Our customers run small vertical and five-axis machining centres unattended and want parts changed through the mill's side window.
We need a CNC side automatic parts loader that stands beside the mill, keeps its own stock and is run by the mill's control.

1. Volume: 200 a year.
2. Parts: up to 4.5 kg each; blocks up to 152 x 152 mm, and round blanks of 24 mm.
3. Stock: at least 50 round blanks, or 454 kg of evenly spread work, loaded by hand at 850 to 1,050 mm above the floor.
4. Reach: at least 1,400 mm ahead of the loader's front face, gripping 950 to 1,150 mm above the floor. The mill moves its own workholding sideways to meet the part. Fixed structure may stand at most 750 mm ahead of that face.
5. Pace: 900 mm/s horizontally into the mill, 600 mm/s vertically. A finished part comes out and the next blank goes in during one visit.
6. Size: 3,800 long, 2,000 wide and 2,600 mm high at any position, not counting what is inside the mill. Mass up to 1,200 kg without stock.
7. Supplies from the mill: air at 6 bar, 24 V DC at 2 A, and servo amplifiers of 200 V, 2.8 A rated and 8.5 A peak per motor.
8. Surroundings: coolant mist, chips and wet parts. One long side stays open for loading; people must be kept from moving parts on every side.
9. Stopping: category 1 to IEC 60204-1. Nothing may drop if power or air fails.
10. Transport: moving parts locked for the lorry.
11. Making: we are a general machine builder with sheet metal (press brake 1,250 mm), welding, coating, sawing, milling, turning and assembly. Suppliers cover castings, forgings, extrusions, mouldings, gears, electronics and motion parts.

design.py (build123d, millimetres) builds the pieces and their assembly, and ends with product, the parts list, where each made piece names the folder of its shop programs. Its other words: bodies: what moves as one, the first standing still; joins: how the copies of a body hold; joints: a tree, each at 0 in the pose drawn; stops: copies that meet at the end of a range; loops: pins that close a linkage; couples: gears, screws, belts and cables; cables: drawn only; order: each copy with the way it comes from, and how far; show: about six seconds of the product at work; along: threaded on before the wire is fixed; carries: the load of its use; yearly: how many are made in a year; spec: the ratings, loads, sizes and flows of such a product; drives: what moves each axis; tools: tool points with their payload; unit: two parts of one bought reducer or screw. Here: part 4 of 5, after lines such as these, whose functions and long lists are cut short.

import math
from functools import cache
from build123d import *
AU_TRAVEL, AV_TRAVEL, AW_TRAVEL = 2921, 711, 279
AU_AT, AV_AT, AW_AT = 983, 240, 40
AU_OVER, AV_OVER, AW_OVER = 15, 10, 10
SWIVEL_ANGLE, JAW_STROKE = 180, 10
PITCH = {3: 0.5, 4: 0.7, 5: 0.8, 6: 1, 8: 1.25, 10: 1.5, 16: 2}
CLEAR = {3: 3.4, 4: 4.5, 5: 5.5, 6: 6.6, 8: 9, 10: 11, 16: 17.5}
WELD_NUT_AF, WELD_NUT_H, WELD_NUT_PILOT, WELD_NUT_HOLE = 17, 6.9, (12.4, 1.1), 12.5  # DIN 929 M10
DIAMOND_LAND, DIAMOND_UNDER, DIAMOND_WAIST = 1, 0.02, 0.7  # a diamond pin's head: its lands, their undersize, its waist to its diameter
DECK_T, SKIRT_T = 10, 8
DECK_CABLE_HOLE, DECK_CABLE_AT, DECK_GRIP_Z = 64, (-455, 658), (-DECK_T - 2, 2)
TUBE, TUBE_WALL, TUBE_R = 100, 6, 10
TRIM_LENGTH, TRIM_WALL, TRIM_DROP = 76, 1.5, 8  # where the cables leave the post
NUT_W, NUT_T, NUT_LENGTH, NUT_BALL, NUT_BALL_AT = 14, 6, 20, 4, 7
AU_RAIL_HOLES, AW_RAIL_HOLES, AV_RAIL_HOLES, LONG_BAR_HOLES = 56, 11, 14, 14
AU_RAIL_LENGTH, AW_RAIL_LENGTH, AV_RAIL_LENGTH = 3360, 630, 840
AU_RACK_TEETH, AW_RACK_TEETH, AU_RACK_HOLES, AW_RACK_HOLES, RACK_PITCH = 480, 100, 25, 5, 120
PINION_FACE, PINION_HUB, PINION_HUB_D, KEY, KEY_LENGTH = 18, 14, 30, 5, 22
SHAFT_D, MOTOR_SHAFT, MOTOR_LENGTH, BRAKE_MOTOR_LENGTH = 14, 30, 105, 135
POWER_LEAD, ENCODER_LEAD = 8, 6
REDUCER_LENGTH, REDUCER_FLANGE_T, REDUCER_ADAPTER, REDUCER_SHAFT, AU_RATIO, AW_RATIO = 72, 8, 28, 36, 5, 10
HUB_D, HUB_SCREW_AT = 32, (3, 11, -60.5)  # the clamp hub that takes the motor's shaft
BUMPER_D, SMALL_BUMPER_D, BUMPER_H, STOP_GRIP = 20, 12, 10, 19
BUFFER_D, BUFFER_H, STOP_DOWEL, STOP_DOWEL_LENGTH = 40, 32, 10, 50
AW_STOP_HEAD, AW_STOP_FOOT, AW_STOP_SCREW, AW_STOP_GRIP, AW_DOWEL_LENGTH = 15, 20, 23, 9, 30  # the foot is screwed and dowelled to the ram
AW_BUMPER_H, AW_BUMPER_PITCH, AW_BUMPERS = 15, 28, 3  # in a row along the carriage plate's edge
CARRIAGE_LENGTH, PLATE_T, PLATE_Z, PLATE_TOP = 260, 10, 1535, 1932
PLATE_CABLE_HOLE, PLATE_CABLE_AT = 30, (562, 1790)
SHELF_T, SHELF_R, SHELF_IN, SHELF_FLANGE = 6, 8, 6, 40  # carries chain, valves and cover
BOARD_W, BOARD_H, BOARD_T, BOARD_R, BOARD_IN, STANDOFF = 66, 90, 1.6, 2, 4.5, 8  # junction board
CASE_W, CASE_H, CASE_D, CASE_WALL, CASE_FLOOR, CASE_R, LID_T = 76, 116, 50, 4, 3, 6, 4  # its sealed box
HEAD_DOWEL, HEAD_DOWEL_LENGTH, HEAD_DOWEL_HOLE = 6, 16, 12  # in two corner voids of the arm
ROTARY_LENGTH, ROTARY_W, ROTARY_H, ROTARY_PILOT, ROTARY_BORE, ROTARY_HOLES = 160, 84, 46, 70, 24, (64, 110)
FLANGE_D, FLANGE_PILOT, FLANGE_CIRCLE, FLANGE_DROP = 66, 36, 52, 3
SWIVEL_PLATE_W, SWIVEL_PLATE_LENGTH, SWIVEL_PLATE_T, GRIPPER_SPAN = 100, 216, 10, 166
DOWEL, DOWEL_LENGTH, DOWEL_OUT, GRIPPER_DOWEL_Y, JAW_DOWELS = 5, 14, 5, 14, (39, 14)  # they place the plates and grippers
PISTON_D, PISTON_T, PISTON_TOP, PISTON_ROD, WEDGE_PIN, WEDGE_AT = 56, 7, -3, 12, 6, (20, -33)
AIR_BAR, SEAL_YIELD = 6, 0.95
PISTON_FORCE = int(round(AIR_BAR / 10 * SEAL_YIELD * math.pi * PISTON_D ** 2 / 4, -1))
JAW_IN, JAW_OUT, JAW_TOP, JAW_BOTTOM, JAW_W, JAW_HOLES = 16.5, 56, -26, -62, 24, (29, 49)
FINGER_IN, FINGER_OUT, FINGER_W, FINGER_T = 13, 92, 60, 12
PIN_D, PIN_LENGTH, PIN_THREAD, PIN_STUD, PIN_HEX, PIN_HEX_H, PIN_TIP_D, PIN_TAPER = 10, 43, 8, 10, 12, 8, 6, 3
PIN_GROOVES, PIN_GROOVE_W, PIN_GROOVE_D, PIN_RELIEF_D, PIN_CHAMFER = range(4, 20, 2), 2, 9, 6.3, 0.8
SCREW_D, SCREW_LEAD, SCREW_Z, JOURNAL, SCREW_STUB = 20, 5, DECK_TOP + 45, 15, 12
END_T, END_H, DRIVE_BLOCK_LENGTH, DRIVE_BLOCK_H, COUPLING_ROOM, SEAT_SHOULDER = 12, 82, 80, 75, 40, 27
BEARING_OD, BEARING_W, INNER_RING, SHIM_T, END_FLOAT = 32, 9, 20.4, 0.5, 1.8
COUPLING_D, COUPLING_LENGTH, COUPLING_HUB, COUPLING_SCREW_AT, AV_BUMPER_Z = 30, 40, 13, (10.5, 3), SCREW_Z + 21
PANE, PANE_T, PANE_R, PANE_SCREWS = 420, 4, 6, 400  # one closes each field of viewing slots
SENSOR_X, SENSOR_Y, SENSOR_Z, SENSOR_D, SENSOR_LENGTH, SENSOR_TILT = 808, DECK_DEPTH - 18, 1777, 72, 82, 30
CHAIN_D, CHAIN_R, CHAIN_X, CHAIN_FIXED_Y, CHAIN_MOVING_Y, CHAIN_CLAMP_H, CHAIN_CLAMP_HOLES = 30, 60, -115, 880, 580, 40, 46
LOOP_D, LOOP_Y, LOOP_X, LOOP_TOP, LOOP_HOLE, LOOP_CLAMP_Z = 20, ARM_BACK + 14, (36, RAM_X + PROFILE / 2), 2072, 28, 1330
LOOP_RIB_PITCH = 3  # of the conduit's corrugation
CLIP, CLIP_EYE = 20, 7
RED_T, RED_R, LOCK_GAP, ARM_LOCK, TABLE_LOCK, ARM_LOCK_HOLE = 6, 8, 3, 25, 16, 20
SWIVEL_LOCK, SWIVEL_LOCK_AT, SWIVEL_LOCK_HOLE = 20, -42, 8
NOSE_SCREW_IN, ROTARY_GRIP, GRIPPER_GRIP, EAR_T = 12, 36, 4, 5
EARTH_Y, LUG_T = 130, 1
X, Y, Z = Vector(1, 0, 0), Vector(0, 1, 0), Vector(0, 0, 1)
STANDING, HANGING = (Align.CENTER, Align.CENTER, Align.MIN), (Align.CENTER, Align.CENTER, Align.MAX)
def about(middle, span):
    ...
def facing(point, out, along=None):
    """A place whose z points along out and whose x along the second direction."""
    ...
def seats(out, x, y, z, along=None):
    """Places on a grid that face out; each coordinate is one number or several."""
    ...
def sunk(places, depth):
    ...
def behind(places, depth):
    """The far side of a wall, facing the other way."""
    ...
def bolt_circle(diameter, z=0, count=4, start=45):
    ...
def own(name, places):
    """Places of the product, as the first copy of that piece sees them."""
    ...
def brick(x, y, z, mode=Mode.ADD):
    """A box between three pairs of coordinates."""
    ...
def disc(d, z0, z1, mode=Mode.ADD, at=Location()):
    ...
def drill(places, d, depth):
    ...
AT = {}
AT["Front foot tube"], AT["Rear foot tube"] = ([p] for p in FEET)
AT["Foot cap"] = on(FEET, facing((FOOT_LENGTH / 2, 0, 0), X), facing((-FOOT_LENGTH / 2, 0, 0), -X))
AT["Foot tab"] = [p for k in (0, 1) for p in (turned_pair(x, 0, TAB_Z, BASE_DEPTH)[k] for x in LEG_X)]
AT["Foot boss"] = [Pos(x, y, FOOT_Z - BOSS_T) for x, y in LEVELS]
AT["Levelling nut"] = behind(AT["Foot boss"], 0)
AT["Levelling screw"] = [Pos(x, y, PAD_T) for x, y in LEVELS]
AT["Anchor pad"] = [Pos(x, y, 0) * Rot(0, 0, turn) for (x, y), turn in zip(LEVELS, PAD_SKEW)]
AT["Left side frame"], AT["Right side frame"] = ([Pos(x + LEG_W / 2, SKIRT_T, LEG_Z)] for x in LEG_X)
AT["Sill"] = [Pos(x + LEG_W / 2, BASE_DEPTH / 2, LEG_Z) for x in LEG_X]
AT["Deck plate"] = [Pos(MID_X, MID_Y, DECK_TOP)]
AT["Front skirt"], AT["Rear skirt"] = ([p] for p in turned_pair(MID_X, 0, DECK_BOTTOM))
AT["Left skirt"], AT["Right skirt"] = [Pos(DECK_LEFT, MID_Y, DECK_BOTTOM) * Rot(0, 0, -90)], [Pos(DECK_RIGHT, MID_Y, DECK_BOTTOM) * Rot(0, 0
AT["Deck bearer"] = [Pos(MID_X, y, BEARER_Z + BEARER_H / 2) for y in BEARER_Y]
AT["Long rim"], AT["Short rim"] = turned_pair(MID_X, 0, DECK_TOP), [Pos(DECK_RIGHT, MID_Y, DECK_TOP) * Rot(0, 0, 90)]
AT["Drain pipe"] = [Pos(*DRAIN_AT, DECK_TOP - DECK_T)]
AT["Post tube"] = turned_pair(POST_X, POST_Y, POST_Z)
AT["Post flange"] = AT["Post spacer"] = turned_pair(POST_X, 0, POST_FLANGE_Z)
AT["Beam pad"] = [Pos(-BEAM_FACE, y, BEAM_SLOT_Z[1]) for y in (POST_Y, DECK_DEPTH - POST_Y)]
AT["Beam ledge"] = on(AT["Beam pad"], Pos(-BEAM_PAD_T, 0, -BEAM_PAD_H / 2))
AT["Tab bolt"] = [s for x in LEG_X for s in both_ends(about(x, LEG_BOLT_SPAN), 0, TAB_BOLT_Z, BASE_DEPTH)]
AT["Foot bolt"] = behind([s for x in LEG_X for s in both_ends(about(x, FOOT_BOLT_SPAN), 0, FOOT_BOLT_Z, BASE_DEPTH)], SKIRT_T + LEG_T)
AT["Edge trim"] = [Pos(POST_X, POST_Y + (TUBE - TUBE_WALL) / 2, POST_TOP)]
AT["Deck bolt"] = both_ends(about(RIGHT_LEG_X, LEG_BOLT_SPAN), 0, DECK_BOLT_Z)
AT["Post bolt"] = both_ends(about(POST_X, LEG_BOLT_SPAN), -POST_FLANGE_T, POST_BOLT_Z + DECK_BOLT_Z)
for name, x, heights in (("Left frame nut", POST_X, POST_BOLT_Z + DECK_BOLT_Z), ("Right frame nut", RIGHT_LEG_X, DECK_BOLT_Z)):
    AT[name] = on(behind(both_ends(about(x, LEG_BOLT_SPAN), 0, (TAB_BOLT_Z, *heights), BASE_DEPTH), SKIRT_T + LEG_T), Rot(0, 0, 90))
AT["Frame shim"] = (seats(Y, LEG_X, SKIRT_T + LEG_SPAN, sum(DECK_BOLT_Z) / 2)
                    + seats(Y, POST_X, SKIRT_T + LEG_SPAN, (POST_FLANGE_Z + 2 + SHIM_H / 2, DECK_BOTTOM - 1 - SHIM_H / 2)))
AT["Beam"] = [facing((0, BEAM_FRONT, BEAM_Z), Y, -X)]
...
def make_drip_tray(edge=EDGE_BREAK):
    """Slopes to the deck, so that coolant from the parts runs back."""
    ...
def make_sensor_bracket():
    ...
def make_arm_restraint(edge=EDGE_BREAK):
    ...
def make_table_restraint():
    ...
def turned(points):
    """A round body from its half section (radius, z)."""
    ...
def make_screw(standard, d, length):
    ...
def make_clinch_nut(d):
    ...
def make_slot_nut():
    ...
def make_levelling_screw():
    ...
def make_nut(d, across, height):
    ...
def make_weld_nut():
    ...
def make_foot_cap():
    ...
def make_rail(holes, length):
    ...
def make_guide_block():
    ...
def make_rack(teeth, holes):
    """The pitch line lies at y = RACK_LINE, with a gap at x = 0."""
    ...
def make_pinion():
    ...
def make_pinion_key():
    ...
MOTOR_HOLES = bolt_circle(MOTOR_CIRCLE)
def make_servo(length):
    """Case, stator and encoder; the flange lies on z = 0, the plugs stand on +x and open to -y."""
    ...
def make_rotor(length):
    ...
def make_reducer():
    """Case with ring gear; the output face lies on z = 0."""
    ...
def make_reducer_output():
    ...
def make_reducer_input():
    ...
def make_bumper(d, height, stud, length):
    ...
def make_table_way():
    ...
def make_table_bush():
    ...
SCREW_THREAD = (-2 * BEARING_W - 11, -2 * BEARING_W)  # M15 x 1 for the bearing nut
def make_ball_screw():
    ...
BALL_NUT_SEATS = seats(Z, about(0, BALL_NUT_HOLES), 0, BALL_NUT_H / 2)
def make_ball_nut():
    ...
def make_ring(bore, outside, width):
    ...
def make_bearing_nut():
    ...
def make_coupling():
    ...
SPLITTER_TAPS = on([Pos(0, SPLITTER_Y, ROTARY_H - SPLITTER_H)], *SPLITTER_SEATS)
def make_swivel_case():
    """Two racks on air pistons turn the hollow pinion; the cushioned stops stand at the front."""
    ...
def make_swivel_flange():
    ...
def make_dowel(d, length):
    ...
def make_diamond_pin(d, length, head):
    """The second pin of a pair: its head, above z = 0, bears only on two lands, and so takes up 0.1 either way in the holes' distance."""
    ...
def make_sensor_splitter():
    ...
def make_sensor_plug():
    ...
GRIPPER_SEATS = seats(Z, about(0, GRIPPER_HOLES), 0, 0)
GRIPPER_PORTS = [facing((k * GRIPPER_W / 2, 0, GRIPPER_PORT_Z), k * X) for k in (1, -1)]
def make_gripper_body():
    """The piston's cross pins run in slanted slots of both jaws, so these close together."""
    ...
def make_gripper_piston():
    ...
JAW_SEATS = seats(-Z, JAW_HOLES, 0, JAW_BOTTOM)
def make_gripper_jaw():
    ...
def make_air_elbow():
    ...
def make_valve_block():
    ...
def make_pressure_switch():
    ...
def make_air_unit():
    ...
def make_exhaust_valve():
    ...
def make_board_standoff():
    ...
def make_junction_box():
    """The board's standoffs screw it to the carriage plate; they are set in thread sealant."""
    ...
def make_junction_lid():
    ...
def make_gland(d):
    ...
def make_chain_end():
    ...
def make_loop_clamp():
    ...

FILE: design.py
def make_grommet(hole, wall, grips=0):
    """Lies with its upper lip on z = 0. Two ribs in its bore hold a conduit of the size that it grips."""
    r = hole / 2
    with BuildPart() as part:
        turned([(r - 2.5, 2), (r + 3, 2), (r + 3, 0), (r, 0), (r, -wall), (r + 3, -wall), (r + 3, -wall - 2), (r - 2.5, -wall - 2)])
        for z in about(-wall / 2, LOOP_RIB_PITCH) if grips else ():
            turned([(grips / 2, z - 0.5), (r, z - 0.5), (r, z + 0.5), (grips / 2, z + 0.5)])
    return part.part


def make_deck_grommet():
    """Shuts the deck's hole, and grips the table servo's two leads under their plugs; its holes are drawn as the leads stretch them"""
    rim = make_grommet(DECK_CABLE_HOLE, DECK_T)
    with BuildPart() as part:
        add(rim)
        disc(DECK_CABLE_HOLE, *DECK_GRIP_Z)
        for grip, d in zip(own("Deck grommet", [POWER_GRIP, ENCODER_GRIP]), (POWER_LEAD, ENCODER_LEAD)):
            disc(d, *DECK_GRIP_Z, Mode.SUBTRACT, grip)
    return part.part


def make_edge_trim():
    with BuildPart() as part:
        brick(about(0, TRIM_LENGTH), about(0, TUBE_WALL + 2 * TRIM_WALL), (-TRIM_DROP, TRIM_WALL))
        fillet(part.edges().filter_by(Axis.X).group_by(Axis.Z)[-1], 2)
        brick(about(0, TRIM_LENGTH), about(0, TUBE_WALL), (-TRIM_DROP, 0), Mode.SUBTRACT)
    return part.part


def make_earth_lug():
    with BuildPart() as part:
        disc(12, 0, LUG_T)
        brick((0, 14), about(0, 6), (0, LUG_T))
        disc(6, 12, 22, at=facing((0, 0, 3), X))
        disc(4.1, 13, 22, Mode.SUBTRACT, facing((0, 0, 3), X))
        disc(6.4, 0, LUG_T, Mode.SUBTRACT)
    return part.part


def make_cable_clip():
    eye = facing((0, 0, CLIP_EYE), X)
    with BuildPart() as part:
        Box(CLIP, CLIP, 3, align=STANDING)
        disc(10, -2.5, 2.5, at=eye)
        disc(6.4, -2.5, 2.5, Mode.SUBTRACT, eye)
    return part.part


def make_cable_grip():
    with BuildPart() as part:
        turned([(8, -2), (15, -2), (15, 0), (ROTARY_BORE / 2 + 0.3, 0), (ROTARY_BORE / 2 + 0.3, 10), (8, 10)])
    return part.part


def make_air_coupler():
    axis = facing((0, 0, 9), Y)
    with BuildPart() as part:
        Box(18, 14, 18, align=STANDING)
        chamfer(part.edges().filter_by(Axis.Y), 4)
        disc(16, 7, 25, at=axis)
        disc(12, -27, -7, at=axis)  # nipple ISO 6150 B
    return part.part


def make_mill_plug():
    with BuildPart() as part:
        Box(43, 94, 56, align=STANDING)
        fillet(part.edges().filter_by(Axis.Z), 6)
        disc(30, 0, 20, at=facing((0, 47, 28), Y))
    return part.part


SENSOR_BODY = Pos(-30, 0, -22) * Rot(0, SENSOR_TILT, 0)
SENSOR_GLAND = SENSOR_BODY * facing((SENSOR_D / 2 + 14, 0, -22), X)


def make_curtain_sensor():
    with BuildPart() as part:
        disc(SENSOR_D, -SENSOR_LENGTH, 0, at=SENSOR_BODY * Pos(-8, 0, 0))
        fillet(part.edges().filter_by(GeomType.CIRCLE), 3)
        disc(SENSOR_D - 12, -SENSOR_LENGTH, 3 - SENSOR_LENGTH, Mode.SUBTRACT, SENSOR_BODY * Pos(-8, 0, 0))  # its window
        disc(10, -5, 22, at=SENSOR_BODY)
        disc(26, 0, 30, at=facing((0, 0, 0), -X))  # ball holder
        disc(18, -SENSOR_D / 2, 0, at=SENSOR_GLAND)
        drill(seats(X, 0, 0, 0), 6, 14)
    return part.part


def make_stop_button():
    with BuildPart() as part:
        Box(68, 68, 50, align=STANDING)
        fillet(part.edges().filter_by(Axis.Z), 6)
        brick(about(0, 98), about(0, 18), (0, EAR_T))
        disc(22, 50, 62)
        disc(40, 62, 74)
        fillet(part.edges().sort_by(Axis.Z)[-1], 6)
        drill(STOP_BUTTON_SEATS, CLEAR[5], EAR_T)
    return part.part


# ---------------------------------------------------------------- assembly

SCREWS = {
    "Tab bolt": ("ISO7380", 10, 20), "Foot bolt": ("ISO7380", 10, 20), "Deck bolt": ("ISO7380", 10, 25), "Post bolt": ("ISO7380", 10, 35),
    "Beam screw": ("ISO7380", 8, 20), "AU rail screw": ("ISO4762", 5, 20), "AU rack screw": ("ISO4762", 5, 25), "AU stop screw": ("ISO4762", 8, 30),
    "Chain tray screw": ("ISO7380", 8, 12), "Tray chain screw": ("ISO4762", 5, 45), "Carriage chain screw": ("ISO4762", 5, 45),
    "AU block screw": ("ISO4762", 5, 12), "AW block screw": ("ISO4762", 5, 12), "Reducer screw": ("ISO4762", 5, 12),
    "Servo screw": ("ISO4762", 5, 16), "Striker screw": ("ISO4762", 6, 25), "Lid screw": ("ISO4762", 4, 12), "Splitter screw": ("ISO7380", 4, 20),
    "Hub screw": ("ISO4762", 4, 12), "Coupling screw": ("ISO4762", 3, 10), "Earth screw": ("ISO4762", 6, 12), "Tie screw": ("ISO4762", 8, 45),
    "Pinion set screw": ("ISO4026", 5, 8), "Cover bar screw": ("ISO4762", 5, 16), "Ram cover screw": ("ISO7380", 5, 12),
    "Shelf screw": ("ISO4762", 5, 16), "Hanger screw": ("ISO4762", 5, 10),
    "Motor cover screw": ("ISO7380", 5, 10), "Valve screw": ("ISO4762", 4, 10), "Board screw": ("ISO4762", 3, 6), "Switch screw": ("ISO7380", 4, 10),
    "AW rail screw": ("ISO4762", 5, 20), "AW rack screw": ("ISO4762", 5, 25), "AW stop screw": ("ISO4762", 8, 20), "Elbow screw": ("ISO4762", 8, 16),
    "Loop clamp screw": ("ISO7380", 8, 16), "Tongue screw": ("ISO4762", 8, 12), "Head screw": ("ISO4762", 8, 35),
    "Head cover screw": ("ISO7380", 4, 10),
    "Swivel screw": ("ISO4762", 6, 45), "Swivel plate screw": ("ISO4762", 6, 16), "Gripper screw": ("ISO4762", 6, 12),
    "Finger plate screw": ("ISO4762", 6, 16),
    "Way screw": ("ISO7380", 5, 12), "Bush screw": ("ISO10642", 6, 70), "Template screw": ("ISO10642", 6, 30),
    "Housing screw": ("ISO4762", 6, 16), "Drive block screw": ("ISO4762", 6, 20), "Bearing cap screw": ("ISO10642", 5, 20),
    "End plate screw": ("ISO7380", 5, 25),
    "Nut screw": ("ISO4762", 6, 16), "Strip screw": ("ISO7380", 4, 8), "Box foot screw": ("ISO7380", 6, 12), "Box screw": ("ISO7380", 5, 10),
    "Air unit screw": ("ISO4762", 5, 16), "AV rail screw": ("ISO4762", 5, 25), "AV block screw": ("ISO4762", 5, 30), "Yoke screw": ("ISO10642", 6, 30),
    "Pane screw": ("ISO7380", 5, 10), "Side guard screw": ("ISO7380", 8, 12), "Filler screw": ("ISO7380", 6, 12), "Guard seam screw": ("ISO7380", 6, 12),
    "Wing screw": ("ISO7380", 8, 10),
    "Back screw": ("ISO7380", 6, 12), "Beam end screw": ("ISO7380", 8, 20), "Tray screw": ("ISO7380", 6, 12),
    "Sensor bracket screw": ("ISO7380", 5, 10), "Sensor screw": ("ISO7380", 6, 12), "Stop button screw": ("ISO4762", 5, 10),
    "Arm restraint screw": ("ISO7380", 6, 12), "Arm lock screw": ("ISO4762", 6, ARM_LOCK), "Table restraint screw": ("ISO4762", 6, 12),
    "Table lock screw": ("ISO4762", 6, TABLE_LOCK), "Swivel lock screw": ("ISO4762", 6, SWIVEL_LOCK),
}
BLACK_SCREWS = ("Elbow screw", "Tie screw", "Tongue screw", "Head screw", "AU rail screw", "AW rail screw", "AU rack screw", "AW rack screw",
                "Finger plate screw", "Template screw")
CLINCH_NUTS = {"Tray chain nut": (5, ["Chain tray-1"]), "Box nut": (5, ["Box foot-1", "Box foot-2"]), "Sensor bracket nut": (5, ["Sensor bracket-1"]),
               "Stop button nut": (5, ["Right wing-1"]), "Side guard nut": (6, ["Side guard-1"]), "Pane nut": (5, ["Side guard-1"]), "Filler nut": (6, ["Filler-1"]),
               "Left wing nut": (6, ["Left wing-1"]), "Right wing nut": (6, ["Right wing-1"]), "Tray nut": (6, ["Drip tray-1"])}

def placed(name, piece):
    return [place * piece for place in AT[name]]


if __name__ == "__main__":
    assembly = Compound(children=[
        *placed("Front foot tube", make_front_foot_tube()),  # Front foot tube
        *placed("Rear foot tube", make_rear_foot_tube()),  # Rear foot tube
        *placed("Foot tab", make_foot_tab()),  # Foot tab
        *placed("Foot boss", make_foot_boss()),  # Foot boss
        *placed("Anchor pad", make_anchor_pad()),  # Anchor pad
        *placed("Left side frame", make_left_side_frame()),  # Left side frame
        *placed("Right side frame", make_right_side_frame()),  # Right side frame
        *placed("Sill", make_sill()),  # Sill
        *placed("Frame shim", make_frame_shim()),  # Frame shim
        *placed("Deck plate", make_deck_plate()),  # Deck plate
        *placed("Front skirt", make_front_skirt()),  # Front skirt
        *placed("Rear skirt", make_rear_skirt()),  # Rear skirt
        *placed("Left skirt", make_left_skirt()),  # Left skirt
        *placed("Right skirt", make_right_skirt()),  # Right skirt
        *placed("Deck bearer", make_deck_bearer()),  # Deck bearer
        *placed("Long rim", make_long_rim()),  # Long rim
        *placed("Short rim", make_short_rim()),  # Short rim
        *placed("Drain pipe", make_drain_pipe()),  # Drain pipe
        *placed("Post tube", make_post_tube()),  # Post tube
        *placed("Post flange", make_post_flange()),  # Post flange
        *placed("Post spacer", make_post_spacer()),  # Post spacer
        *placed("Beam pad", make_beam_pad()),  # Beam pad
        *placed("Beam ledge", make_beam_ledge()),  # Beam ledge
        *placed("Beam", make_beam()),  # Beam
        *placed("Long nut bar", make_long_nut_bar()),  # Long nut bar
        *placed("Short nut bar", make_short_nut_bar()),  # Short nut bar
        *placed("Ram nut bar", make_ram_nut_bar()),  # Ram nut bar
        *placed("AU stop", make_au_stop()),  # AU stop
        *placed("Chain tray", make_chain_tray()),  # Chain tray
        *placed("Carriage plate", make_carriage_plate()),  # Carriage plate
        *placed("AU striker", make_au_striker()),  # AU striker
        *placed("Cover bar", make_cover_bar()),  # Cover bar
        *placed("Shelf", make_shelf()),  # Shelf
        *placed("Chain hanger", make_chain_hanger()),  # Chain hanger
        *placed("Motor cover", make_motor_cover()),  # Motor cover
        *placed("Ram cover", make_ram_cover()),  # Ram cover
        *placed("Switch plate", make_switch_plate()),  # Switch plate
        *placed("Junction board", make_junction_board()),  # Junction board
        *placed("Ram", make_ram()),  # Ram
        *placed("Arm", make_arm()),  # Arm
        *placed("AW stop", make_aw_stop()),  # AW stop
        *placed("Elbow plate", make_elbow_plate()),  # Elbow plate
        *placed("Head housing", make_head_housing()),  # Head housing
        *placed("Head cover", make_head_cover()),  # Head cover
        *placed("Swivel plate", make_swivel_plate()),  # Swivel plate
        *placed("Finger plate", make_finger_plate()),  # Finger plate
        *placed("Finger pin", make_finger_pin()),  # Finger pin
        *placed("Table plate", make_table_plate()),  # Table plate
        *placed("Table template", make_table_template()),  # Table template
        *placed("Table riser", make_table_riser()),  # Table riser
        *placed("Screw housing", make_screw_housing()),  # Screw housing
        *placed("Drive block", make_drive_block()),  # Drive block
        *placed("Bearing cap", make_bearing_cap()),  # Bearing cap
        *placed("End plate", make_end_plate()),  # End plate
        *placed("Nut yoke", make_nut_yoke()),  # Nut yoke
        *placed("Yoke foot", make_yoke_foot()),  # Yoke foot
        *placed("Drip strip", make_drip_strip()),  # Drip strip
        *placed("Motor box", make_motor_box()),  # Motor box
        *placed("Box foot", make_box_foot()),  # Box foot
        *placed("Side guard", make_side_guard()),  # Side guard
        *placed("Guard pane", make_guard_pane()),  # Guard pane
        *placed("Filler", make_filler()),  # Filler
        *placed("Right wing", make_right_wing()),  # Right wing
        *placed("Left wing", make_left_wing()),  # Left wing
        *placed("Wing cap", make_wing_cap()),  # Wing cap
        *placed("Wing stiffener", make_wing_stiffener()),  # Wing stiffener
        *placed("Back panel", make_back_panel()),  # Back panel
        *placed("Drip tray", make_drip_tray()),  # Drip tray
        *placed("Sensor bracket", make_sensor_bracket()),  # Sensor bracket
        *placed("Arm restraint", make_arm_restraint()),  # Arm restraint
        *placed("Table restraint", make_table_restraint()),  # Table restraint
        *placed("Foot cap", make_foot_cap()),  # Foot cap
        *placed("Levelling screw", make_levelling_screw()),  # Levelling screw
        *placed("Pinion key", make_pinion_key()),  # Pinion key
        *placed("Table way", make_table_way()),  # Table way
        *placed("Table bush", make_table_bush()),  # Table bush
        *placed("Ball screw", make_ball_screw()),  # Ball screw
        *placed("Ball nut", make_ball_nut()),  # Ball nut
        *placed("Bearing nut", make_bearing_nut()),  # Bearing nut
        *placed("Coupling", make_coupling()),  # Coupling
        *placed("Swivel case", make_swivel_case()),  # Swivel case
        *placed("Swivel flange", make_swivel_flange()),  # Swivel flange
        *placed("Gripper body", make_gripper_body()),  # Gripper body
        *placed("Gripper piston", make_gripper_piston()),  # Gripper piston
        *placed("Gripper jaw", make_gripper_jaw()),  # Gripper jaw
        *placed("Air elbow", make_air_elbow()),  # Air elbow
        *placed("Valve block", make_valve_block()),  # Valve block
        *placed("Pressure switch", make_pressure_switch()),  # Pressure switch
        *placed("Air unit", make_air_unit()),  # Air unit
        *placed("Exhaust valve", make_exhaust_valve()),  # Exhaust valve
        *placed("Junction box", make_junction_box()),  # Junction box
        *placed("Junction lid", make_junction_lid()),  # Junction lid
        *placed("Lead gland", make_gland(12)),  # Lead gland
        *placed("Signal gland", make_gland(16)),  # Signal gland
        *placed("Sensor splitter", make_sensor_splitter()),  # Sensor splitter
        *placed("Sensor plug", make_sensor_plug()),  # Sensor plug
        *placed("Board standoff", make_board_standoff()),  # Board standoff
        *placed("Loop clamp", make_loop_clamp()),  # Loop clamp
        *placed("Mill plug", make_mill_plug()),  # Mill plug
        *placed("Curtain sensor", make_curtain_sensor()),  # Curtain sensor
        *placed("Stop button", make_stop_button()),  # Stop button
        *placed("Earth lug", make_earth_lug()),  # Earth lug
        *placed("Cable clip", make_cable_clip()),  # Cable clip
        *placed("Cable grip", make_cable_grip()),  # Cable grip
        *placed("Edge trim", make_edge_trim()),  # Edge trim
        *placed("Air coupler", make_air_coupler()),  # Air coupler
        *placed("AU rail", make_rail(AU_RAIL_HOLES, AU_RAIL_LENGTH)),  # AU rail
        *placed("AW rail", make_rail(AW_RAIL_HOLES, AW_RAIL_LENGTH)),  # AW rail
        *placed("AV rail", make_rail(AV_RAIL_HOLES, AV_RAIL_LENGTH)),  # AV rail
        *placed("AU block", make_guide_block()),  # AU block
        *placed("AW block", make_guide_block()),  # AW block
        *placed("AV block", make_guide_block()),  # AV block
        *placed("AU rack", make_rack(AU_RACK_TEETH, AU_RACK_HOLES)),  # AU rack
        *placed("AW rack", make_rack(AW_RACK_TEETH, AW_RACK_HOLES)),  # AW rack
        *placed("AU servo", make_servo(BRAKE_MOTOR_LENGTH)),  # AU servo
        *placed("AU rotor", make_rotor(BRAKE_MOTOR_LENGTH)),  # AU rotor
        *placed("AU reducer", make_reducer()),  # AU reducer
        *placed("AU reducer input", make_reducer_input()),  # AU reducer input
        *placed("AU reducer output", make_reducer_output()),  # AU reducer output
        *placed("AU pinion", make_pinion()),  # AU pinion
        *placed("AW servo", make_servo(BRAKE_MOTOR_LENGTH)),  # AW servo
        *placed("AW rotor", make_rotor(BRAKE_MOTOR_LENGTH)),  # AW rotor
        *placed("AW reducer", make_reducer()),  # AW reducer
        *placed("AW reducer input", make_reducer_input()),  # AW reducer input
        *placed("AW reducer output", make_reducer_output()),  # AW reducer output
        *placed("AW pinion", make_pinion()),  # AW pinion
        *placed("AV servo", make_servo(MOTOR_LENGTH)),  # AV servo
        *placed("AV rotor", make_rotor(MOTOR_LENGTH)),  # AV rotor
        *placed("Levelling nut", make_nut(16, 24, 8)),  # Levelling nut
        *placed("Earth nut", make_nut(6, 10, 5.2)),  # Earth nut
        *placed("Left frame nut", make_weld_nut()),  # Left frame nut
        *placed("Right frame nut", make_weld_nut()),  # Right frame nut
        *placed("AU bumper", make_bumper(BUFFER_D, BUFFER_H, 8, 13)),  # AU bumper
        *placed("AW bumper", make_bumper(BUMPER_D, AW_BUMPER_H, 6, 9)),  # AW bumper
        *placed("AV bumper", make_bumper(SMALL_BUMPER_D, BUMPER_H, 4, 8)),  # AV bumper
        *placed("Thrust bearing inner", make_ring(JOURNAL, INNER_RING, BEARING_W)),  # Thrust bearing inner
        *placed("Thrust bearing outer", make_ring(INNER_RING + 0.1, BEARING_OD, BEARING_W)),  # Thrust bearing outer
        *placed("End bearing inner", make_ring(JOURNAL, INNER_RING, BEARING_W)),  # End bearing inner
        *placed("End bearing outer", make_ring(INNER_RING + 0.1, BEARING_OD, BEARING_W)),  # End bearing outer
        *placed("Bearing shim", make_ring(SEAT_SHOULDER - 1, BEARING_OD, SHIM_T)),  # Bearing shim
        *placed("Swivel dowel", make_dowel(DOWEL, DOWEL_LENGTH)),  # Swivel dowel
        *placed("Gripper dowel", make_dowel(DOWEL, DOWEL_LENGTH)),  # Gripper dowel
        *placed("Gripper diamond pin", make_diamond_pin(DOWEL, DOWEL_LENGTH, DOWEL_OUT)),  # Gripper diamond pin
        *placed("Finger dowel", make_dowel(DOWEL, DOWEL_LENGTH)),  # Finger dowel
        *placed("Head dowel", make_dowel(HEAD_DOWEL, HEAD_DOWEL_LENGTH)),  # Head dowel
        *placed("Head diamond pin", make_diamond_pin(HEAD_DOWEL, HEAD_DOWEL_LENGTH, HEAD_DOWEL_LENGTH / 2)),  # Head diamond pin
        *placed("AU stop dowel", make_dowel(STOP_DOWEL, STOP_DOWEL_LENGTH)),  # AU stop dowel
        *placed("AW stop dowel", make_dowel(STOP_DOWEL, AW_DOWEL_LENGTH)),  # AW stop dowel
        *placed("Tray chain end", make_chain_end()),  # Tray chain end
        *placed("Carriage chain end", make_chain_end()),  # Carriage chain end
        *placed("Loop grommet", make_grommet(LOOP_HOLE, SHELF_T, LOOP_D)),  # Loop grommet

        *placed("Plate grommet", make_grommet(PLATE_CABLE_HOLE, PLATE_T)),  # Plate grommet
        *placed("Deck grommet", make_deck_grommet()),  # Deck grommet
        *placed("Beam slot nut", make_slot_nut()),  # Beam slot nut
        *placed("Ram slot nut", make_slot_nut()),  # Ram slot nut
        *placed("Arm slot nut", make_slot_nut()),  # Arm slot nut
        *placed("Tray chain nut", make_clinch_nut(CLINCH_NUTS["Tray chain nut"][0])),  # Tray chain nut
        *placed("Box nut", make_clinch_nut(CLINCH_NUTS["Box nut"][0])),  # Box nut
        *placed("Sensor bracket nut", make_clinch_nut(CLINCH_NUTS["Sensor bracket nut"][0])),  # Sensor bracket nut
        *placed("Stop button nut", make_clinch_nut(CLINCH_NUTS["Stop button nut"][0])),  # Stop button nut
        *placed("Side guard nut", make_clinch_nut(CLINCH_NUTS["Side guard nut"][0])),  # Side guard nut
        *placed("Pane nut", make_clinch_nut(CLINCH_NUTS["Pane nut"][0])),  # Pane nut
        *placed("Filler nut", make_clinch_nut(CLINCH_NUTS["Filler nut"][0])),  # Filler nut
        *placed("Left wing nut", make_clinch_nut(CLINCH_NUTS["Left wing nut"][0])),  # Left wing nut
        *placed("Right wing nut", make_clinch_nut(CLINCH_NUTS["Right wing nut"][0])),  # Right wing nut
        *placed("Tray nut", make_clinch_nut(CLINCH_NUTS["Tray nut"][0])),  # Tray nut
        *placed("Tab bolt", make_screw(*SCREWS["Tab bolt"])),  # Tab bolt
        *placed("Foot bolt", make_screw(*SCREWS["Foot bolt"])),  # Foot bolt
        *placed("Deck bolt", make_screw(*SCREWS["Deck bolt"])),  # Deck bolt
        *placed("Post bolt", make_screw(*SCREWS["Post bolt"])),  # Post bolt
        *placed("Beam screw", make_screw(*SCREWS["Beam screw"])),  # Beam screw
        *placed("AU rail screw", make_screw(*SCREWS["AU rail screw"])),  # AU rail screw
        *placed("AU rack screw", make_screw(*SCREWS["AU rack screw"])),  # AU rack screw
        *placed("AU stop screw", make_screw(*SCREWS["AU stop screw"])),  # AU stop screw
        *placed("Chain tray screw", make_screw(*SCREWS["Chain tray screw"])),  # Chain tray screw
        *placed("Tray chain screw", make_screw(*SCREWS["Tray chain screw"])),  # Tray chain screw
        *placed("Carriage chain screw", make_screw(*SCREWS["Carriage chain screw"])),  # Carriage chain screw
        *placed("AU block screw", make_screw(*SCREWS["AU block screw"])),  # AU block screw
        *placed("AW block screw", make_screw(*SCREWS["AW block screw"])),  # AW block screw
        *placed("Reducer screw", make_screw(*SCREWS["Reducer screw"])),  # Reducer screw
        *placed("Servo screw", make_screw(*SCREWS["Servo screw"])),  # Servo screw
        *placed("Striker screw", make_screw(*SCREWS["Striker screw"])),  # Striker screw
        *placed("Lid screw", make_screw(*SCREWS["Lid screw"])),  # Lid screw
        *placed("Splitter screw", make_screw(*SCREWS["Splitter screw"])),  # Splitter screw
        *placed("Hub screw", make_screw(*SCREWS["Hub screw"])),  # Hub screw
        *placed("Coupling screw", make_screw(*SCREWS["Coupling screw"])),  # Coupling screw
        *placed("Earth screw", make_screw(*SCREWS["Earth screw"])),  # Earth screw
        *placed("Tie screw", make_screw(*SCREWS["Tie screw"])),  # Tie screw
        *placed("Pinion set screw", make_screw(*SCREWS["Pinion set screw"])),  # Pinion set screw
        *placed("Cover bar screw", make_screw(*SCREWS["Cover bar screw"])),  # Cover bar screw
        *placed("Ram cover screw", make_screw(*SCREWS["Ram cover screw"])),  # Ram cover screw
        *placed("Shelf screw", make_screw(*SCREWS["Shelf screw"])),  # Shelf screw
        *placed("Hanger screw", make_screw(*SCREWS["Hanger screw"])),  # Hanger screw
        *placed("Motor cover screw", make_screw(*SCREWS["Motor cover screw"])),  # Motor cover screw
        *placed("Valve screw", make_screw(*SCREWS["Valve screw"])),  # Valve screw
        *placed("Board screw", make_screw(*SCREWS["Board screw"])),  # Board screw
        *placed("Switch screw", make_screw(*SCREWS["Switch screw"])),  # Switch screw
        *placed("AW rail screw", make_screw(*SCREWS["AW rail screw"])),  # AW rail screw
        *placed("AW rack screw", make_screw(*SCREWS["AW rack screw"])),  # AW rack screw
        *placed("AW stop screw", make_screw(*SCREWS["AW stop screw"])),  # AW stop screw
        *placed("Elbow screw", make_screw(*SCREWS["Elbow screw"])),  # Elbow screw
        *placed("Loop clamp screw", make_screw(*SCREWS["Loop clamp screw"])),  # Loop clamp screw
        *placed("Tongue screw", make_screw(*SCREWS["Tongue screw"])),  # Tongue screw
        *placed("Head screw", make_screw(*SCREWS["Head screw"])),  # Head screw
        *placed("Head cover screw", make_screw(*SCREWS["Head cover screw"])),  # Head cover screw
        *placed("Swivel screw", make_screw(*SCREWS["Swivel screw"])),  # Swivel screw
        *placed("Swivel plate screw", make_screw(*SCREWS["Swivel plate screw"])),  # Swivel plate screw
        *placed("Gripper screw", make_screw(*SCREWS["Gripper screw"])),  # Gripper screw
        *placed("Finger plate screw", make_screw(*SCREWS["Finger plate screw"])),  # Finger plate screw
        *placed("Way screw", make_screw(*SCREWS["Way screw"])),  # Way screw
        *placed("Bush screw", make_screw(*SCREWS["Bush screw"])),  # Bush screw
        *placed("Template screw", make_screw(*SCREWS["Template screw"])),  # Template screw
        *placed("Housing screw", make_screw(*SCREWS["Housing screw"])),  # Housing screw
        *placed("Drive block screw", make_screw(*SCREWS["Drive block screw"])),  # Drive block screw
        *placed("Bearing cap screw", make_screw(*SCREWS["Bearing cap screw"])),  # Bearing cap screw
        *placed("End plate screw", make_screw(*SCREWS["End plate screw"])),  # End plate screw
        *placed("Nut screw", make_screw(*SCREWS["Nut screw"])),  # Nut screw
        *placed("AV rail screw", make_screw(*SCREWS["AV rail screw"])),  # AV rail screw
        *placed("AV block screw", make_screw(*SCREWS["AV block screw"])),  # AV block screw
        *placed("Yoke screw", make_screw(*SCREWS["Yoke screw"])),  # Yoke screw
        *placed("Strip screw", make_screw(*SCREWS["Strip screw"])),  # Strip screw
        *placed("Box foot screw", make_screw(*SCREWS["Box foot screw"])),  # Box foot screw
        *placed("Box screw", make_screw(*SCREWS["Box screw"])),  # Box screw
        *placed("Air unit screw", make_screw(*SCREWS["Air unit screw"])),  # Air unit screw
        *placed("Pane screw", make_screw(*SCREWS["Pane screw"])),  # Pane screw
        *placed("Side guard screw", make_screw(*SCREWS["Side guard screw"])),  # Side guard screw
        *placed("Filler screw", make_screw(*SCREWS["Filler screw"])),  # Filler screw
        *placed("Guard seam screw", make_screw(*SCREWS["Guard seam screw"])),  # Guard seam screw
        *placed("Wing screw", make_screw(*SCREWS["Wing screw"])),  # Wing screw
        *placed("Back screw", make_screw(*SCREWS["Back screw"])),  # Back screw
        *placed("Beam end screw", make_screw(*SCREWS["Beam end screw"])),  # Beam end screw
        *placed("Tray screw", make_screw(*SCREWS["Tray screw"])),  # Tray screw
        *placed("Sensor bracket screw", make_screw(*SCREWS["Sensor bracket screw"])),  # Sensor bracket screw
        *placed("Sensor screw", make_screw(*SCREWS["Sensor screw"])),  # Sensor screw
        *placed("Stop button screw", make_screw(*SCREWS["Stop button screw"])),  # Stop button screw
        *placed("Arm restraint screw", make_screw(*SCREWS["Arm restraint screw"])),  # Arm restraint screw
        *placed("Arm lock screw", make_screw(*SCREWS["Arm lock screw"])),  # Arm lock screw
        *placed("Table restraint screw", make_screw(*SCREWS["Table restraint screw"])),  # Table restraint screw
        *placed("Table lock screw", make_screw(*SCREWS["Table lock screw"])),  # Table lock screw
        *placed("Swivel lock screw", make_screw(*SCREWS["Swivel lock screw"])),  # Swivel lock screw
    ])


# ---------------------------------------------------------------- product

def copies(*names):
    return [f"{name}-{k + 1}" for name in names for k in range(len(AT[name]))]


def some(name, *numbers):
    return [f"{name}-{k}" for k in numbers]


def made(material, finish, *names):
    return {name: {"folder": name.lower().replace(" ", "_"), "material": material, "finish": finish} for name in names}


def bought(what, finish, material, grams=None, threads=()):
    return {"bought": what, "finish": finish, "material": material, **({"grams": grams} if grams else {}),
            **({"threads": list(threads)} if threads else {})}


def thread(places, d, depth, male=False, pitch=None):
    return [{"male": male, "d": d, "pitch": pitch or PITCH[d], "from": list(p.position), "to": list((p * Pos(0, 0, -depth)).position)}
            for p in places]


def toward(place):
    return [round(v, 6) + 0.0 for v in Plane(place).z_dir]


def put(names, way=None, travel=60):
    return {"put": [names] if isinstance(names, str) else names, **({"from": list(way), "travel": travel} if way is not None else {})}


def fit(name, *numbers, travel=None):
    """Steps that bring screws, nuts or studs in along their own axes."""
    ways = {}
    for k in numbers or range(1, len(AT[name]) + 1):
        ways.setdefault(tuple(toward(AT[name][k - 1])), []).append(f"{name}-{k}")
    return [put(names, way, travel or (SCREWS[name][2] + 5 if name in SCREWS else 15)) for way, names in ways.items()]


def group(name, *steps):
    return {"group": name, "steps": list(steps)}


def upto(first, last):
    return range(first, last + 1)


LIGHT, DARK, RED = "#d9d9d3 paint", "#3f4442 paint", "#c4130b paint"
S235, DC01, AL6061, AL6063, STEEL = "mild steel S235", "steel DC01", "aluminium 6061-T6", "aluminium 6063-T6", "alloy steel 42CrMo4"
SERVO = "AC servo motor 400 W 200 V 2.8 A, 1.27 N m, 3000 rpm, 60 flange, multi-turn absolute encoder without battery, thermal protector"
BRAKE_SERVO = SERVO + ", spring-applied brake 24 V 2.2 N m"
BALL_SCREW = "ball screw 20 x 5 with block nut and wipers, ends machined"
ROTARY = "rack and pinion air rotary actuator, 180 deg, 10 N m at 6 bar, hollow shaft, shock absorbers, two switches"
GRIPPER = (f"parallel gripper size 100 with double-acting air cylinder {PISTON_D}, {PISTON_FORCE} N at {AIR_BAR} bar, and wedge, 10 mm a jaw, "
           "grip 900 N, of which 240 from its grip-keeping spring, two switches")
THRUST = "angular contact bearing 7002 15x32x9"  # a matched pair, back to back

PIECES = {
    **made(S235, LIGHT, "Front foot tube", "Rear foot tube", "Foot tab", "Foot boss", "Left side frame", "Right side frame", "Sill", "Deck plate",
           "Front skirt", "Rear skirt", "Left skirt", "Right skirt", "Deck bearer", "Post tube", "Post flange", "Post spacer", "Beam pad",
           "Beam ledge", "Long rim", "Short rim", "Drain pipe"),
    **made(DC01, LIGHT, "Side guard", "Filler", "Right wing", "Left wing", "Wing cap", "Wing stiffener", "Back panel", "Drip tray", "Sensor bracket",
           "Motor box", "Box foot"),
    **made(DC01, DARK, "Motor cover", "Ram cover", "Head cover", "Switch plate", "Chain tray"),
    **made(S235, DARK, "Shelf", "Elbow plate"),
    **made(S235, RED, "Arm restraint", "Table restraint"),
    **made(S235, "#6b4c38 paint", "Anchor pad"),
    **made(S235, "zinc steel", "Long nut bar", "Short nut bar", "Ram nut bar", "Frame shim"),
    **made(AL6063, "aluminium", "Beam", "Ram", "Arm", "Screw housing"),
    **made(AL6061, "aluminium", "AU stop", "AW stop", "Carriage plate", "Cover bar", "Swivel plate", "Table plate", "Table riser", "Drive block",
           "Bearing cap", "Nut yoke", "Yoke foot", "AU striker"),
    **made(AL6061, "black anodised", "Head housing", "End plate", "Table template"),
    **made("steel C45", "blackened steel", "Finger plate"),
    **made(STEEL, "blackened steel", "Finger pin"),
    **made("stainless steel 304", "stainless steel", "Drip strip"),
    **made("FR4", "green plastic", "Junction board"),
    **made(S235, DARK, "Chain hanger"),
    **{name: {"bought": f"{standard} M{d}x{length}", "finish": "blackened steel" if name in BLACK_SCREWS else "zinc steel"}
       for name, (standard, d, length) in SCREWS.items()},
    **{name: {"bought": f"CLINCH M{d}"} for name, (d, _) in CLINCH_NUTS.items()},
    **{f"{side} frame nut": bought("hexagon weld nut DIN 929 M10", LIGHT, S235,
                                   threads=thread([Pos(0, 0, WELD_NUT_H)], 10, WELD_NUT_H + WELD_NUT_PILOT[1])) for side in ("Left", "Right")},
    **{f"{where} slot nut": bought("slot nut M8 for slot 8, with sprung ball", "zinc steel", S235, threads=thread([Location()], 8, NUT_T))
       for where in ("Beam", "Ram", "Arm")},
    "Levelling screw": bought("levelling screw M16 x 60 with pilot", "zinc steel", S235, threads=thread([Pos(0, 0, 70)], 16, 60, True)),
    "Levelling nut": {"bought": "ISO4035 M16"}, "Earth nut": {"bought": "ISO4032 M6"},
    "Foot cap": bought("ribbed tube plug 100 x 100", "black plastic", "LDPE"),
    **{f"{axis} rail": bought(f"profile rail size 20, {length} long", "steel", STEEL)
       for axis, length in (("AU", AU_RAIL_LENGTH), ("AW", AW_RAIL_LENGTH), ("AV", AV_RAIL_LENGTH))},
    **{f"{axis} block": bought("sealed ball guide block size 20", "steel", STEEL, 240, thread(BLOCK_SEATS, 5, 9)) for axis in ("AU", "AW", "AV")},
    "AU rack": bought("hardened rack module 2, 20 x 20 x 3016", "blackened steel", "steel C45"),
    "AW rack": bought("hardened rack module 2, 20 x 20 x 628", "blackened steel", "steel C45"),
    **{f"{axis} pinion": bought("hardened spur pinion module 2, 20 teeth, bore 14 with keyway", "blackened steel", "steel C45",
                                threads=thread([facing((0, PINION_HUB_D / 2, -PINION_HUB / 2), Y)], 5, 8)) for axis in ("AU", "AW")},
    "Pinion key": bought("parallel key DIN 6885 5 x 5 x 22", "steel", "steel C45"),
    **{f"{axis} servo": bought(name, "black paint", "aluminium A380", grams)
       for axis, name, grams in (("AU", BRAKE_SERVO, 1400), ("AV", SERVO, 900), ("AW", BRAKE_SERVO, 1400))},
    **{f"{axis} rotor": bought(name, "steel", STEEL, 400) for axis, name in (("AU", BRAKE_SERVO), ("AV", SERVO), ("AW", BRAKE_SERVO))},
    **{f"{axis} reducer{piece}": bought(f"planetary reducer size 60, {ratio}:1", finish, STEEL, grams, threads)
       for axis, ratio in (("AU", AU_RATIO), ("AW", AW_RATIO))
       for piece, finish, grams, threads in (("", "aluminium", 700, thread(MOTOR_HOLES, 5, REDUCER_FLANGE_T)
                                              + thread(behind(MOTOR_HOLES, REDUCER_LENGTH), 5, 12)),
                                             (" input", "steel", 100, thread(sunk([HUB_SEAT], HUB_SCREW_AT[0] + 0.5), 4, 9)),
                                             (" output", "steel", 300, ()))},
    "AU bumper": bought("cellular polyurethane buffer 40 x 32, 40 J, stud M8 x 13", "black rubber", "TPU", 40, thread([Location()], 8, 13, True)),
    "AW bumper": bought("polyurethane bumper 20 x 15, stud M6 x 9", "black rubber", "TPU", 10, thread([Location()], 6, 9, True)),
    "AV bumper": bought("polyurethane bumper 12 x 10, stud M4 x 8", "black rubber", "TPU", 3, thread([Location()], 4, 8, True)),
    "Table way": bought("supported linear shaft 20, 1470 long", "chrome", STEEL, 5200),
    "Table bush": bought("open self-aligning linear ball bushing block 20, sealed, 2.2 kN", "aluminium", AL6061, 220, thread(BUSH_SEATS, 6, 14)),
    "Ball screw": bought(BALL_SCREW, "steel", STEEL, threads=thread([Pos(0, 0, SCREW_THREAD[1])], JOURNAL, 11, True, 1)),
    "Ball nut": bought(BALL_SCREW, "steel", STEEL, threads=thread(BALL_NUT_SEATS, 6, 10)),
    "Thrust bearing inner": bought(THRUST, "steel", STEEL), "Thrust bearing outer": bought(THRUST, "steel", STEEL),
    "End bearing inner": {"bought": "BEARING 6002"}, "End bearing outer": {"bought": "BEARING 6002"},
    "Bearing shim": bought("bearing shim 26 x 32 x 0.5", "steel", "spring steel"),  # chosen so that the cap clamps the outer rings
    "Bearing nut": bought("precision bearing lock nut M15 x 1, 25 x 8, with two radial locking screws on brass pads", "blackened steel", STEEL,
                          threads=thread([Pos(0, 0, 8)], JOURNAL, 8, pitch=1)),

    "Coupling": bought("servo coupling 30 x 40 with clamp hubs, bores 12 and 14", "aluminium", AL6061,
                       threads=thread(sunk(COUPLING_SEATS, COUPLING_SCREW_AT[1] + 0.5), 3, 8)),
    "Swivel case": bought(ROTARY, "aluminium", AL6061, 1900, thread(SPLITTER_TAPS, 4, 8)),
    "Swivel flange": bought(ROTARY, "steel", STEEL, 400, thread(behind(bolt_circle(FLANGE_CIRCLE), 0), 6, 6.9)),
    **{name: {"bought": f"ISO2338 {DOWEL}x{DOWEL_LENGTH}"} for name in ("Swivel dowel", "Gripper dowel", "Finger dowel")},
    "Head dowel": {"bought": f"ISO2338 {HEAD_DOWEL}x{HEAD_DOWEL_LENGTH}"}, "AU stop dowel": {"bought": f"ISO2338 {STOP_DOWEL}x{STOP_DOWEL_LENGTH}"},
    "AW stop dowel": {"bought": f"ISO2338 {STOP_DOWEL}x{AW_DOWEL_LENGTH}"},
    **{name: bought(f"hardened diamond locating pin {d} x {length}, lands {DIAMOND_LAND} wide", "steel", "bearing steel 100Cr6")
       for name, d, length in (("Gripper diamond pin", DOWEL, DOWEL_LENGTH), ("Head diamond pin", HEAD_DOWEL, HEAD_DOWEL_LENGTH))},
    "Gripper body": bought(GRIPPER, "#262320 paint", AL6061, 550, thread(GRIPPER_SEATS, 6, 10) + thread(GRIPPER_PORTS, 5, 8)),
    "Gripper piston": bought(GRIPPER, "steel", STEEL, 90),
    "Gripper jaw": bought(GRIPPER, "blackened steel", STEEL, 200, thread(JAW_SEATS, 6, 12)),
    "Air elbow": bought("push-in elbow M5 for tube 4", "white plastic", "PBT-GF30", 4, thread([Location()], 5, 4, True)),
    "Valve block": bought("valve manifold IP65 with three 5/3 closed-centre solenoid valves, two coils 24 V 1 W each, manual overrides "
                          "and exhaust throttles", "aluminium", AL6061, 400),
    "Exhaust valve": bought("two-channel monitored safety exhaust valve G1/4 with soft start and silencer, 24 V 5 W", "aluminium", AL6061, 600),
    "Junction box": bought("die-cast enclosure 116 x 76 x 50, IP67", "grey paint", "aluminium A380", None,
                           thread(LID_SEATS, 4, 12) + thread(LEAD_GLANDS, 12, CASE_WALL, pitch=1.5) + thread([SIGNAL_GLAND], 16, CASE_WALL, pitch=1.5)),
    "Junction lid": bought("clear enclosure lid 116 x 76 with gasket, IP67", "clear", "PC"),
    "Lead gland": {"bought": "GLAND M12"}, "Signal gland": {"bought": "GLAND M16"},
    "Sensor splitter": bought("passive M8 sensor splitter IP67, three ports for two signals each and an 8-pole trunk socket", "black plastic", "PBT-GF30", 30,
                              thread(SPLITTER_PORTS, 8, 8, pitch=1)),
    "Sensor plug": bought("keyed M8 plug IP67, moulded on its lead", "black plastic", "PA6", 5, thread([Location()], 8, 7, True, 1)),
    "Pressure switch": bought("air pressure switch 24 V", "aluminium", AL6061, 70, thread(seats(-Y, 0, 0, 0), 4, 12)),
    "Air unit": bought("filter regulator G1/4 with gauge and lockable shut-off, 6 bar", "grey plastic", "aluminium A380", 400),
    "Board standoff": bought("hexagon spacer M3 x 8, male and female", "brass", "brass C360",
                             threads=thread([Location()], 3, 8, True) + thread([Pos(0, 0, STANDOFF)], 3, 6)),
    "Tray chain end": bought(f"energy chain end bracket R{CHAIN_R} with strain relief", "black plastic", "PA6"),
    "Carriage chain end": bought(f"energy chain end bracket R{CHAIN_R} with strain relief", "black plastic", "PA6"),
    "Loop clamp": bought("conduit clamp 20", "black plastic", "PA6"),
    "Loop grommet": bought("split strain-relief grommet 28, ribbed to grip corrugated conduit 20", "black rubber", "rubber EPDM"),
    "Deck grommet": bought("split strain-relief grommet 64, closed, gripping two cables of 8 and 6", "black rubber", "rubber EPDM"),
    "Plate grommet": bought("grommet 30", "black rubber", "rubber EPDM"),
    "Edge trim": bought("clip-on edge trim for 6 mm, 76 long", "black rubber", "rubber EPDM"),
    "Air coupler": bought("quick coupling nipple for air hose 10", "brass", "brass C360"),
    "Earth lug": bought("ring terminal M6 for 6 mm2", "zinc steel", "copper"),
    "Guard pane": bought(f"polycarbonate pane {PANE} x {PANE} x {PANE_T}, drilled", "clear", "PC"),
    "Cable clip": bought("self-adhesive cable tie mount 20 x 20 with its tie", "black plastic", "PA6"),
    "Cable grip": bought("split cable grip grommet 24", "black rubber", "rubber EPDM"),
    "Mill plug": bought("keyed heavy-duty supply plug, 400 V 16 A, with power, earth and signal contacts", "#55595c paint", "aluminium A380", 350),
    "Curtain sensor": bought("scanning light curtain sensor 24 V 3 W, two safety outputs, on a ball holder", "black plastic", "PC", 350,
                             thread(seats(X, 0, 0, 0), 6, 14)),
    "Stop button": bought("emergency stop button in its box, two break contacts 24 V", "#d21f1a plastic", "PC", 200),
}

PIECES["Finger pin"]["threads"] = thread([Pos(0, 0, PIN_STUD)], PIN_THREAD, PIN_STUD - PIN_GROOVE_W, True)
PIECES["Finger plate"]["threads"] = thread(FINGER_SEATS, PIN_THREAD, FINGER_T)

LOCKS = {**{f"arm lock {k}": ("Arm lock screw", k) for k in upto(1, 4)}, "table lock": ("Table lock screw", 1)}
BODIES = {
    "frame": [],
    **{lock: some(name, k) for lock, (name, k) in LOCKS.items()},
    "swivel lock": copies("Swivel lock screw"),
    "table": copies("Table plate", "Table template", "Template screw", "Table riser", "Table bush", "Bush screw", "Ball nut", "Nut yoke", "Nut screw",
                    "Yoke screw", "Yoke foot", "AV block", "AV block screw"),
    "AV screw": copies("Ball screw", "Thrust bearing inner", "End bearing inner", "Bearing nut", "Coupling", "Coupling screw", "AV rotor"),
    "carriage": copies("Carriage plate", "AU block", "AW block", "AU block screw", "AW block screw", "AU reducer", "AW reducer", "AU servo",
                       "AW servo", "Reducer screw", "Cover bar", "Cover bar screw", "Ram cover", "Ram cover screw", "Shelf", "Shelf screw",
                       "Motor cover", "Motor cover screw", "Carriage chain end", "Carriage chain screw", "Loop grommet", "Plate grommet",
                       "Valve block", "Valve screw", "Junction board", "Board standoff", "Board screw", "Switch plate",
                       "Junction box", "Junction lid", "Lid screw", "Lead gland", "Signal gland", "AU striker", "Striker screw",
                       "Pressure switch", "Switch screw", "Chain hanger", "Hanger screw") + some("Servo screw", *upto(1, 8)),
    **{f"{axis} pinion": copies(f"{axis} pinion", f"{axis} reducer output") + some("Pinion key", k) + some("Pinion set screw", k)
       for k, axis in ((1, "AU"), (2, "AW"))},
    **{f"{axis} rotor": copies(f"{axis} rotor", f"{axis} reducer input") + some("Hub screw", k) for k, axis in ((1, "AU"), (2, "AW"))},
    "ram": copies("Ram", "Arm", "AW rail", "AW rack", "AW rail screw", "AW rack screw", "AW stop", "AW stop screw", "AW bumper", "Elbow plate",
                  "Elbow screw", "Tie screw", "Ram nut bar", "Loop clamp", "Loop clamp screw", "Ram slot nut", "Arm slot nut",
                  "Tongue screw", "Head housing", "Head screw", "Head cover", "Head cover screw", "Swivel case",
                  "Swivel screw", "Head dowel", "Head diamond pin", "Sensor splitter", "Splitter screw", "Sensor plug", "AW stop dowel")
           + some("Short nut bar", 6),
    "head": copies("Swivel flange", "Cable grip", "Swivel plate", "Swivel plate screw", "Swivel dowel", "Gripper body", "Gripper screw", "Air elbow",
                   "Gripper dowel", "Gripper diamond pin"),
    **{f"piston {k}": some("Gripper piston", k) for k in (1, 2)},
    **{f"jaw {k}": some("Gripper jaw", k) + some("Finger plate", k)
       + [copy for name in ("Finger plate screw", "Finger dowel", "Finger pin") for copy in some(name, 2 * k - 1, 2 * k)] for k in upto(1, 4)},
}


def joint(name, kind, base, moves, place, axis=None, **more):
    return {"name": name, "type": kind, "on": base, "moves": moves, "at": list(place.position),
            "axis": list(axis) if axis is not None else toward(place), **more}


def stroke(travel, at, over):
    """From bumper to bumper; the controller keeps the overtravel short of each."""
    return [-at - over, travel - at + over]


AU_RANGE, AV_RANGE, AW_RANGE = stroke(AU_TRAVEL, AU_AT, AU_OVER), stroke(AV_TRAVEL, AV_AT, AV_OVER), stroke(AW_TRAVEL, AW_AT, AW_OVER)
AW_UP = AW_TRAVEL - AW_AT
TURN = 360 / PITCH[6]  # of a lock screw, for each mm
# Backed out until only 1 stands in the gap, each lock screw stays in its restraint
ARM_FREE = {lock: (ARM_LOCK - RED_T - 1) * TURN for lock in LOCKS if lock != "table lock"}
TABLE_FREE = {"table lock": (TABLE_LOCK - RED_T - 1) * TURN}
SWIVEL_FREE = {"swivel lock": (SWIVEL_LOCK - SWIVEL_PLATE_T - 1) * TURN}  # this one is threaded in the swivel's plate
FOOT_TUBES = copies("Front foot tube", "Rear foot tube")
JOINTS = [
    *(joint(lock, "screw", "frame", lock, AT[name][k - 1], pitch=PITCH[6], range=[0, SCREWS[name][2] * TURN], comes_out=True)
      for lock, (name, k) in LOCKS.items()),
    # The head passes the arm's restraint only with the ram up; on site the restraint comes off, and AU runs at any height
    joint("AU", "slide", "frame", "carriage", AT["AU block"][1], Y, range=AU_RANGE, after={**ARM_FREE, "AW": AW_UP}),
    joint("AW", "slide", "carriage", "ram", AT["AW block"][0], Z, range=AW_RANGE, after=ARM_FREE),
    joint("AV", "slide", "frame", "table", AT["Ball nut"][0], X, range=AV_RANGE, after=TABLE_FREE),
    joint("swivel", "hinge", "ram", "head", AT["Swivel flange"][0], range=[0, SWIVEL_ANGLE], after=SWIVEL_FREE),
    joint("swivel lock", "screw", "head", "swivel lock", AT["Swivel lock screw"][0], pitch=PITCH[6], range=[0, SWIVEL_LOCK * TURN], comes_out=True),
    *(joint(f"gripper {k}", "slide", "head", f"piston {k}", AT["Gripper piston"][k - 1], -Z, range=[0, JAW_STROKE]) for k in (1, 2)),
    *(joint(f"jaw {k}", "slide", "head", f"jaw {k}", AT["Gripper jaw"][k - 1] * Pos(JAW_OUT / 2, 0, -43), X * (-1) ** k, range=[0, JAW_STROKE])
      for k in upto(1, 4)),
    joint("AV screw", "hinge", "frame", "AV screw", AT["Ball screw"][0]),
    *(joint(f"{axis} {piece}", "hinge", "carriage", f"{axis} {piece}", drive) for axis, drive in (("AU", AU_DRIVE), ("AW", AW_DRIVE))
      for piece in ("pinion", "rotor")),
]

# Every screw of the ways, drives, table, carriage, ram and head, but not the swivel's lock screw, is set in thread locker; no join says so
JOINS = [
    *([f"{piece}-{k + 1}", FOOT_TUBES[k // 2], how] for piece, how in (("Foot tab", "weld"), ("Foot boss", "weld"), ("Foot cap", "press"))
      for k in range(4)),
    *([f"Anchor pad-{k}", f"Levelling screw-{k}", "rests"] for k in upto(1, 4)),
    *([nut, f"{side} side frame-1", "weld"] for side in ("Left", "Right") for nut in copies(f"{side} frame nut")),
    ["Sill-1", "Left side frame-1", "weld"], ["Sill-2", "Right side frame-1", "weld"],
    *([piece, "Deck plate-1", "weld"] for piece in copies("Front skirt", "Rear skirt", "Left skirt", "Right skirt", "Deck bearer",
                                                                "Long rim", "Short rim", "Drain pipe")),
    *([piece, side, "weld"] for side in copies("Left skirt", "Right skirt") for piece in copies("Front skirt", "Rear skirt", "Deck bearer")),
    *([f"{a}-{k}", f"{b}-{k}", "weld"] for k in (1, 2)
      for a, b in (("Post flange", "Post tube"), ("Beam pad", "Post tube"), ("Beam ledge", "Post tube"), ("Post spacer", "Post flange"))),
    ["Wing cap-1", "Right wing-1", "weld"], ["Wing cap-2", "Left wing-1", "weld"],
    *([stiffener, "Right wing-1", "weld"] for stiffener in copies("Wing stiffener")),
    *([nut, hosts[k % len(hosts)], "press"] for name, (_, hosts) in CLINCH_NUTS.items() for k, nut in enumerate(copies(name))),
    *([ring, "Ball screw-1", "press"] for ring in copies("Thrust bearing inner", "End bearing inner")),
    ["Coupling-1", "Ball screw-1", "clamp"], ["Coupling-1", "AV rotor-1", "clamp"],
    *([f"{axis} reducer input-1", f"{axis} rotor-1", "clamp"] for axis in ("AU", "AW")),
    *([dowel, "Swivel plate-1", "press"] for dowel in copies("Swivel dowel", "Gripper dowel", "Gripper diamond pin")),
    *([dowel, f"Finger plate-{k // 2 + 1}", "press"] for k, dowel in enumerate(copies("Finger dowel"))),
    *([dowel, "Head housing-1", "press"] for dowel in copies("Head dowel", "Head diamond pin")),
    *([f"{axis} stop dowel-{k}", f"{axis} stop-{k}", "press"] for axis in ("AU", "AW") for k in (1, 2)),
    ["Loop grommet-1", "Shelf-1", "snap"], ["Plate grommet-1", "Carriage plate-1", "snap"], ["Deck grommet-1", "Deck plate-1", "snap"],
    ["Edge trim-1", "Post tube-1", "clamp"],
    ["Cable grip-1", "Swivel flange-1", "press"],
    *([clip, "Deck plate-1" if k < len(DECK_CLIPS) else "Right wing-1", "glue"] for k, clip in enumerate(copies("Cable clip"))),
    ["Mill plug-1", "Deck plate-1", "rests"], ["Air coupler-1", "Deck plate-1", "rests"],
]


def foot(k):
    way = Y if k == 1 else -Y
    both = (2 * k - 1, 2 * k)
    return group(f"foot {k}", put(FOOT_TUBES[k - 1]), put(some("Foot tab", *both), way), put(some("Foot boss", *both), -Z),
                 *fit("Foot cap", *both, travel=25), put(some("Levelling nut", *both), -Z), put(some("Levelling screw", *both), -Z, 80))


def post(k):
    way = Y if k == 1 else -Y
    return group(f"post {k}", put(f"Post tube-{k}"), put(f"Post flange-{k}", way), put(f"Post spacer-{k}", way), put(f"Beam pad-{k}", X),
                 put(f"Beam ledge-{k}", X))

def gear_drive(k, axis, way):
    return [group(f"{axis} reducer", put(copies(f"{axis} reducer", f"{axis} reducer input", f"{axis} reducer output")),
                  put(f"Pinion key-{k}", Plane(AT[f"{axis} reducer"][0]).x_dir, 10), *fit(f"{axis} pinion", travel=40), *fit("Pinion set screw", k)),
            put(f"@{axis} reducer", way), *fit("Reducer screw", *upto(4 * k - 3, 4 * k)),
            put(copies(f"{axis} servo", f"{axis} rotor"), way), *fit("Servo screw", *upto(4 * k - 3, 4 * k)), *fit("Hub screw", k, travel=45)]
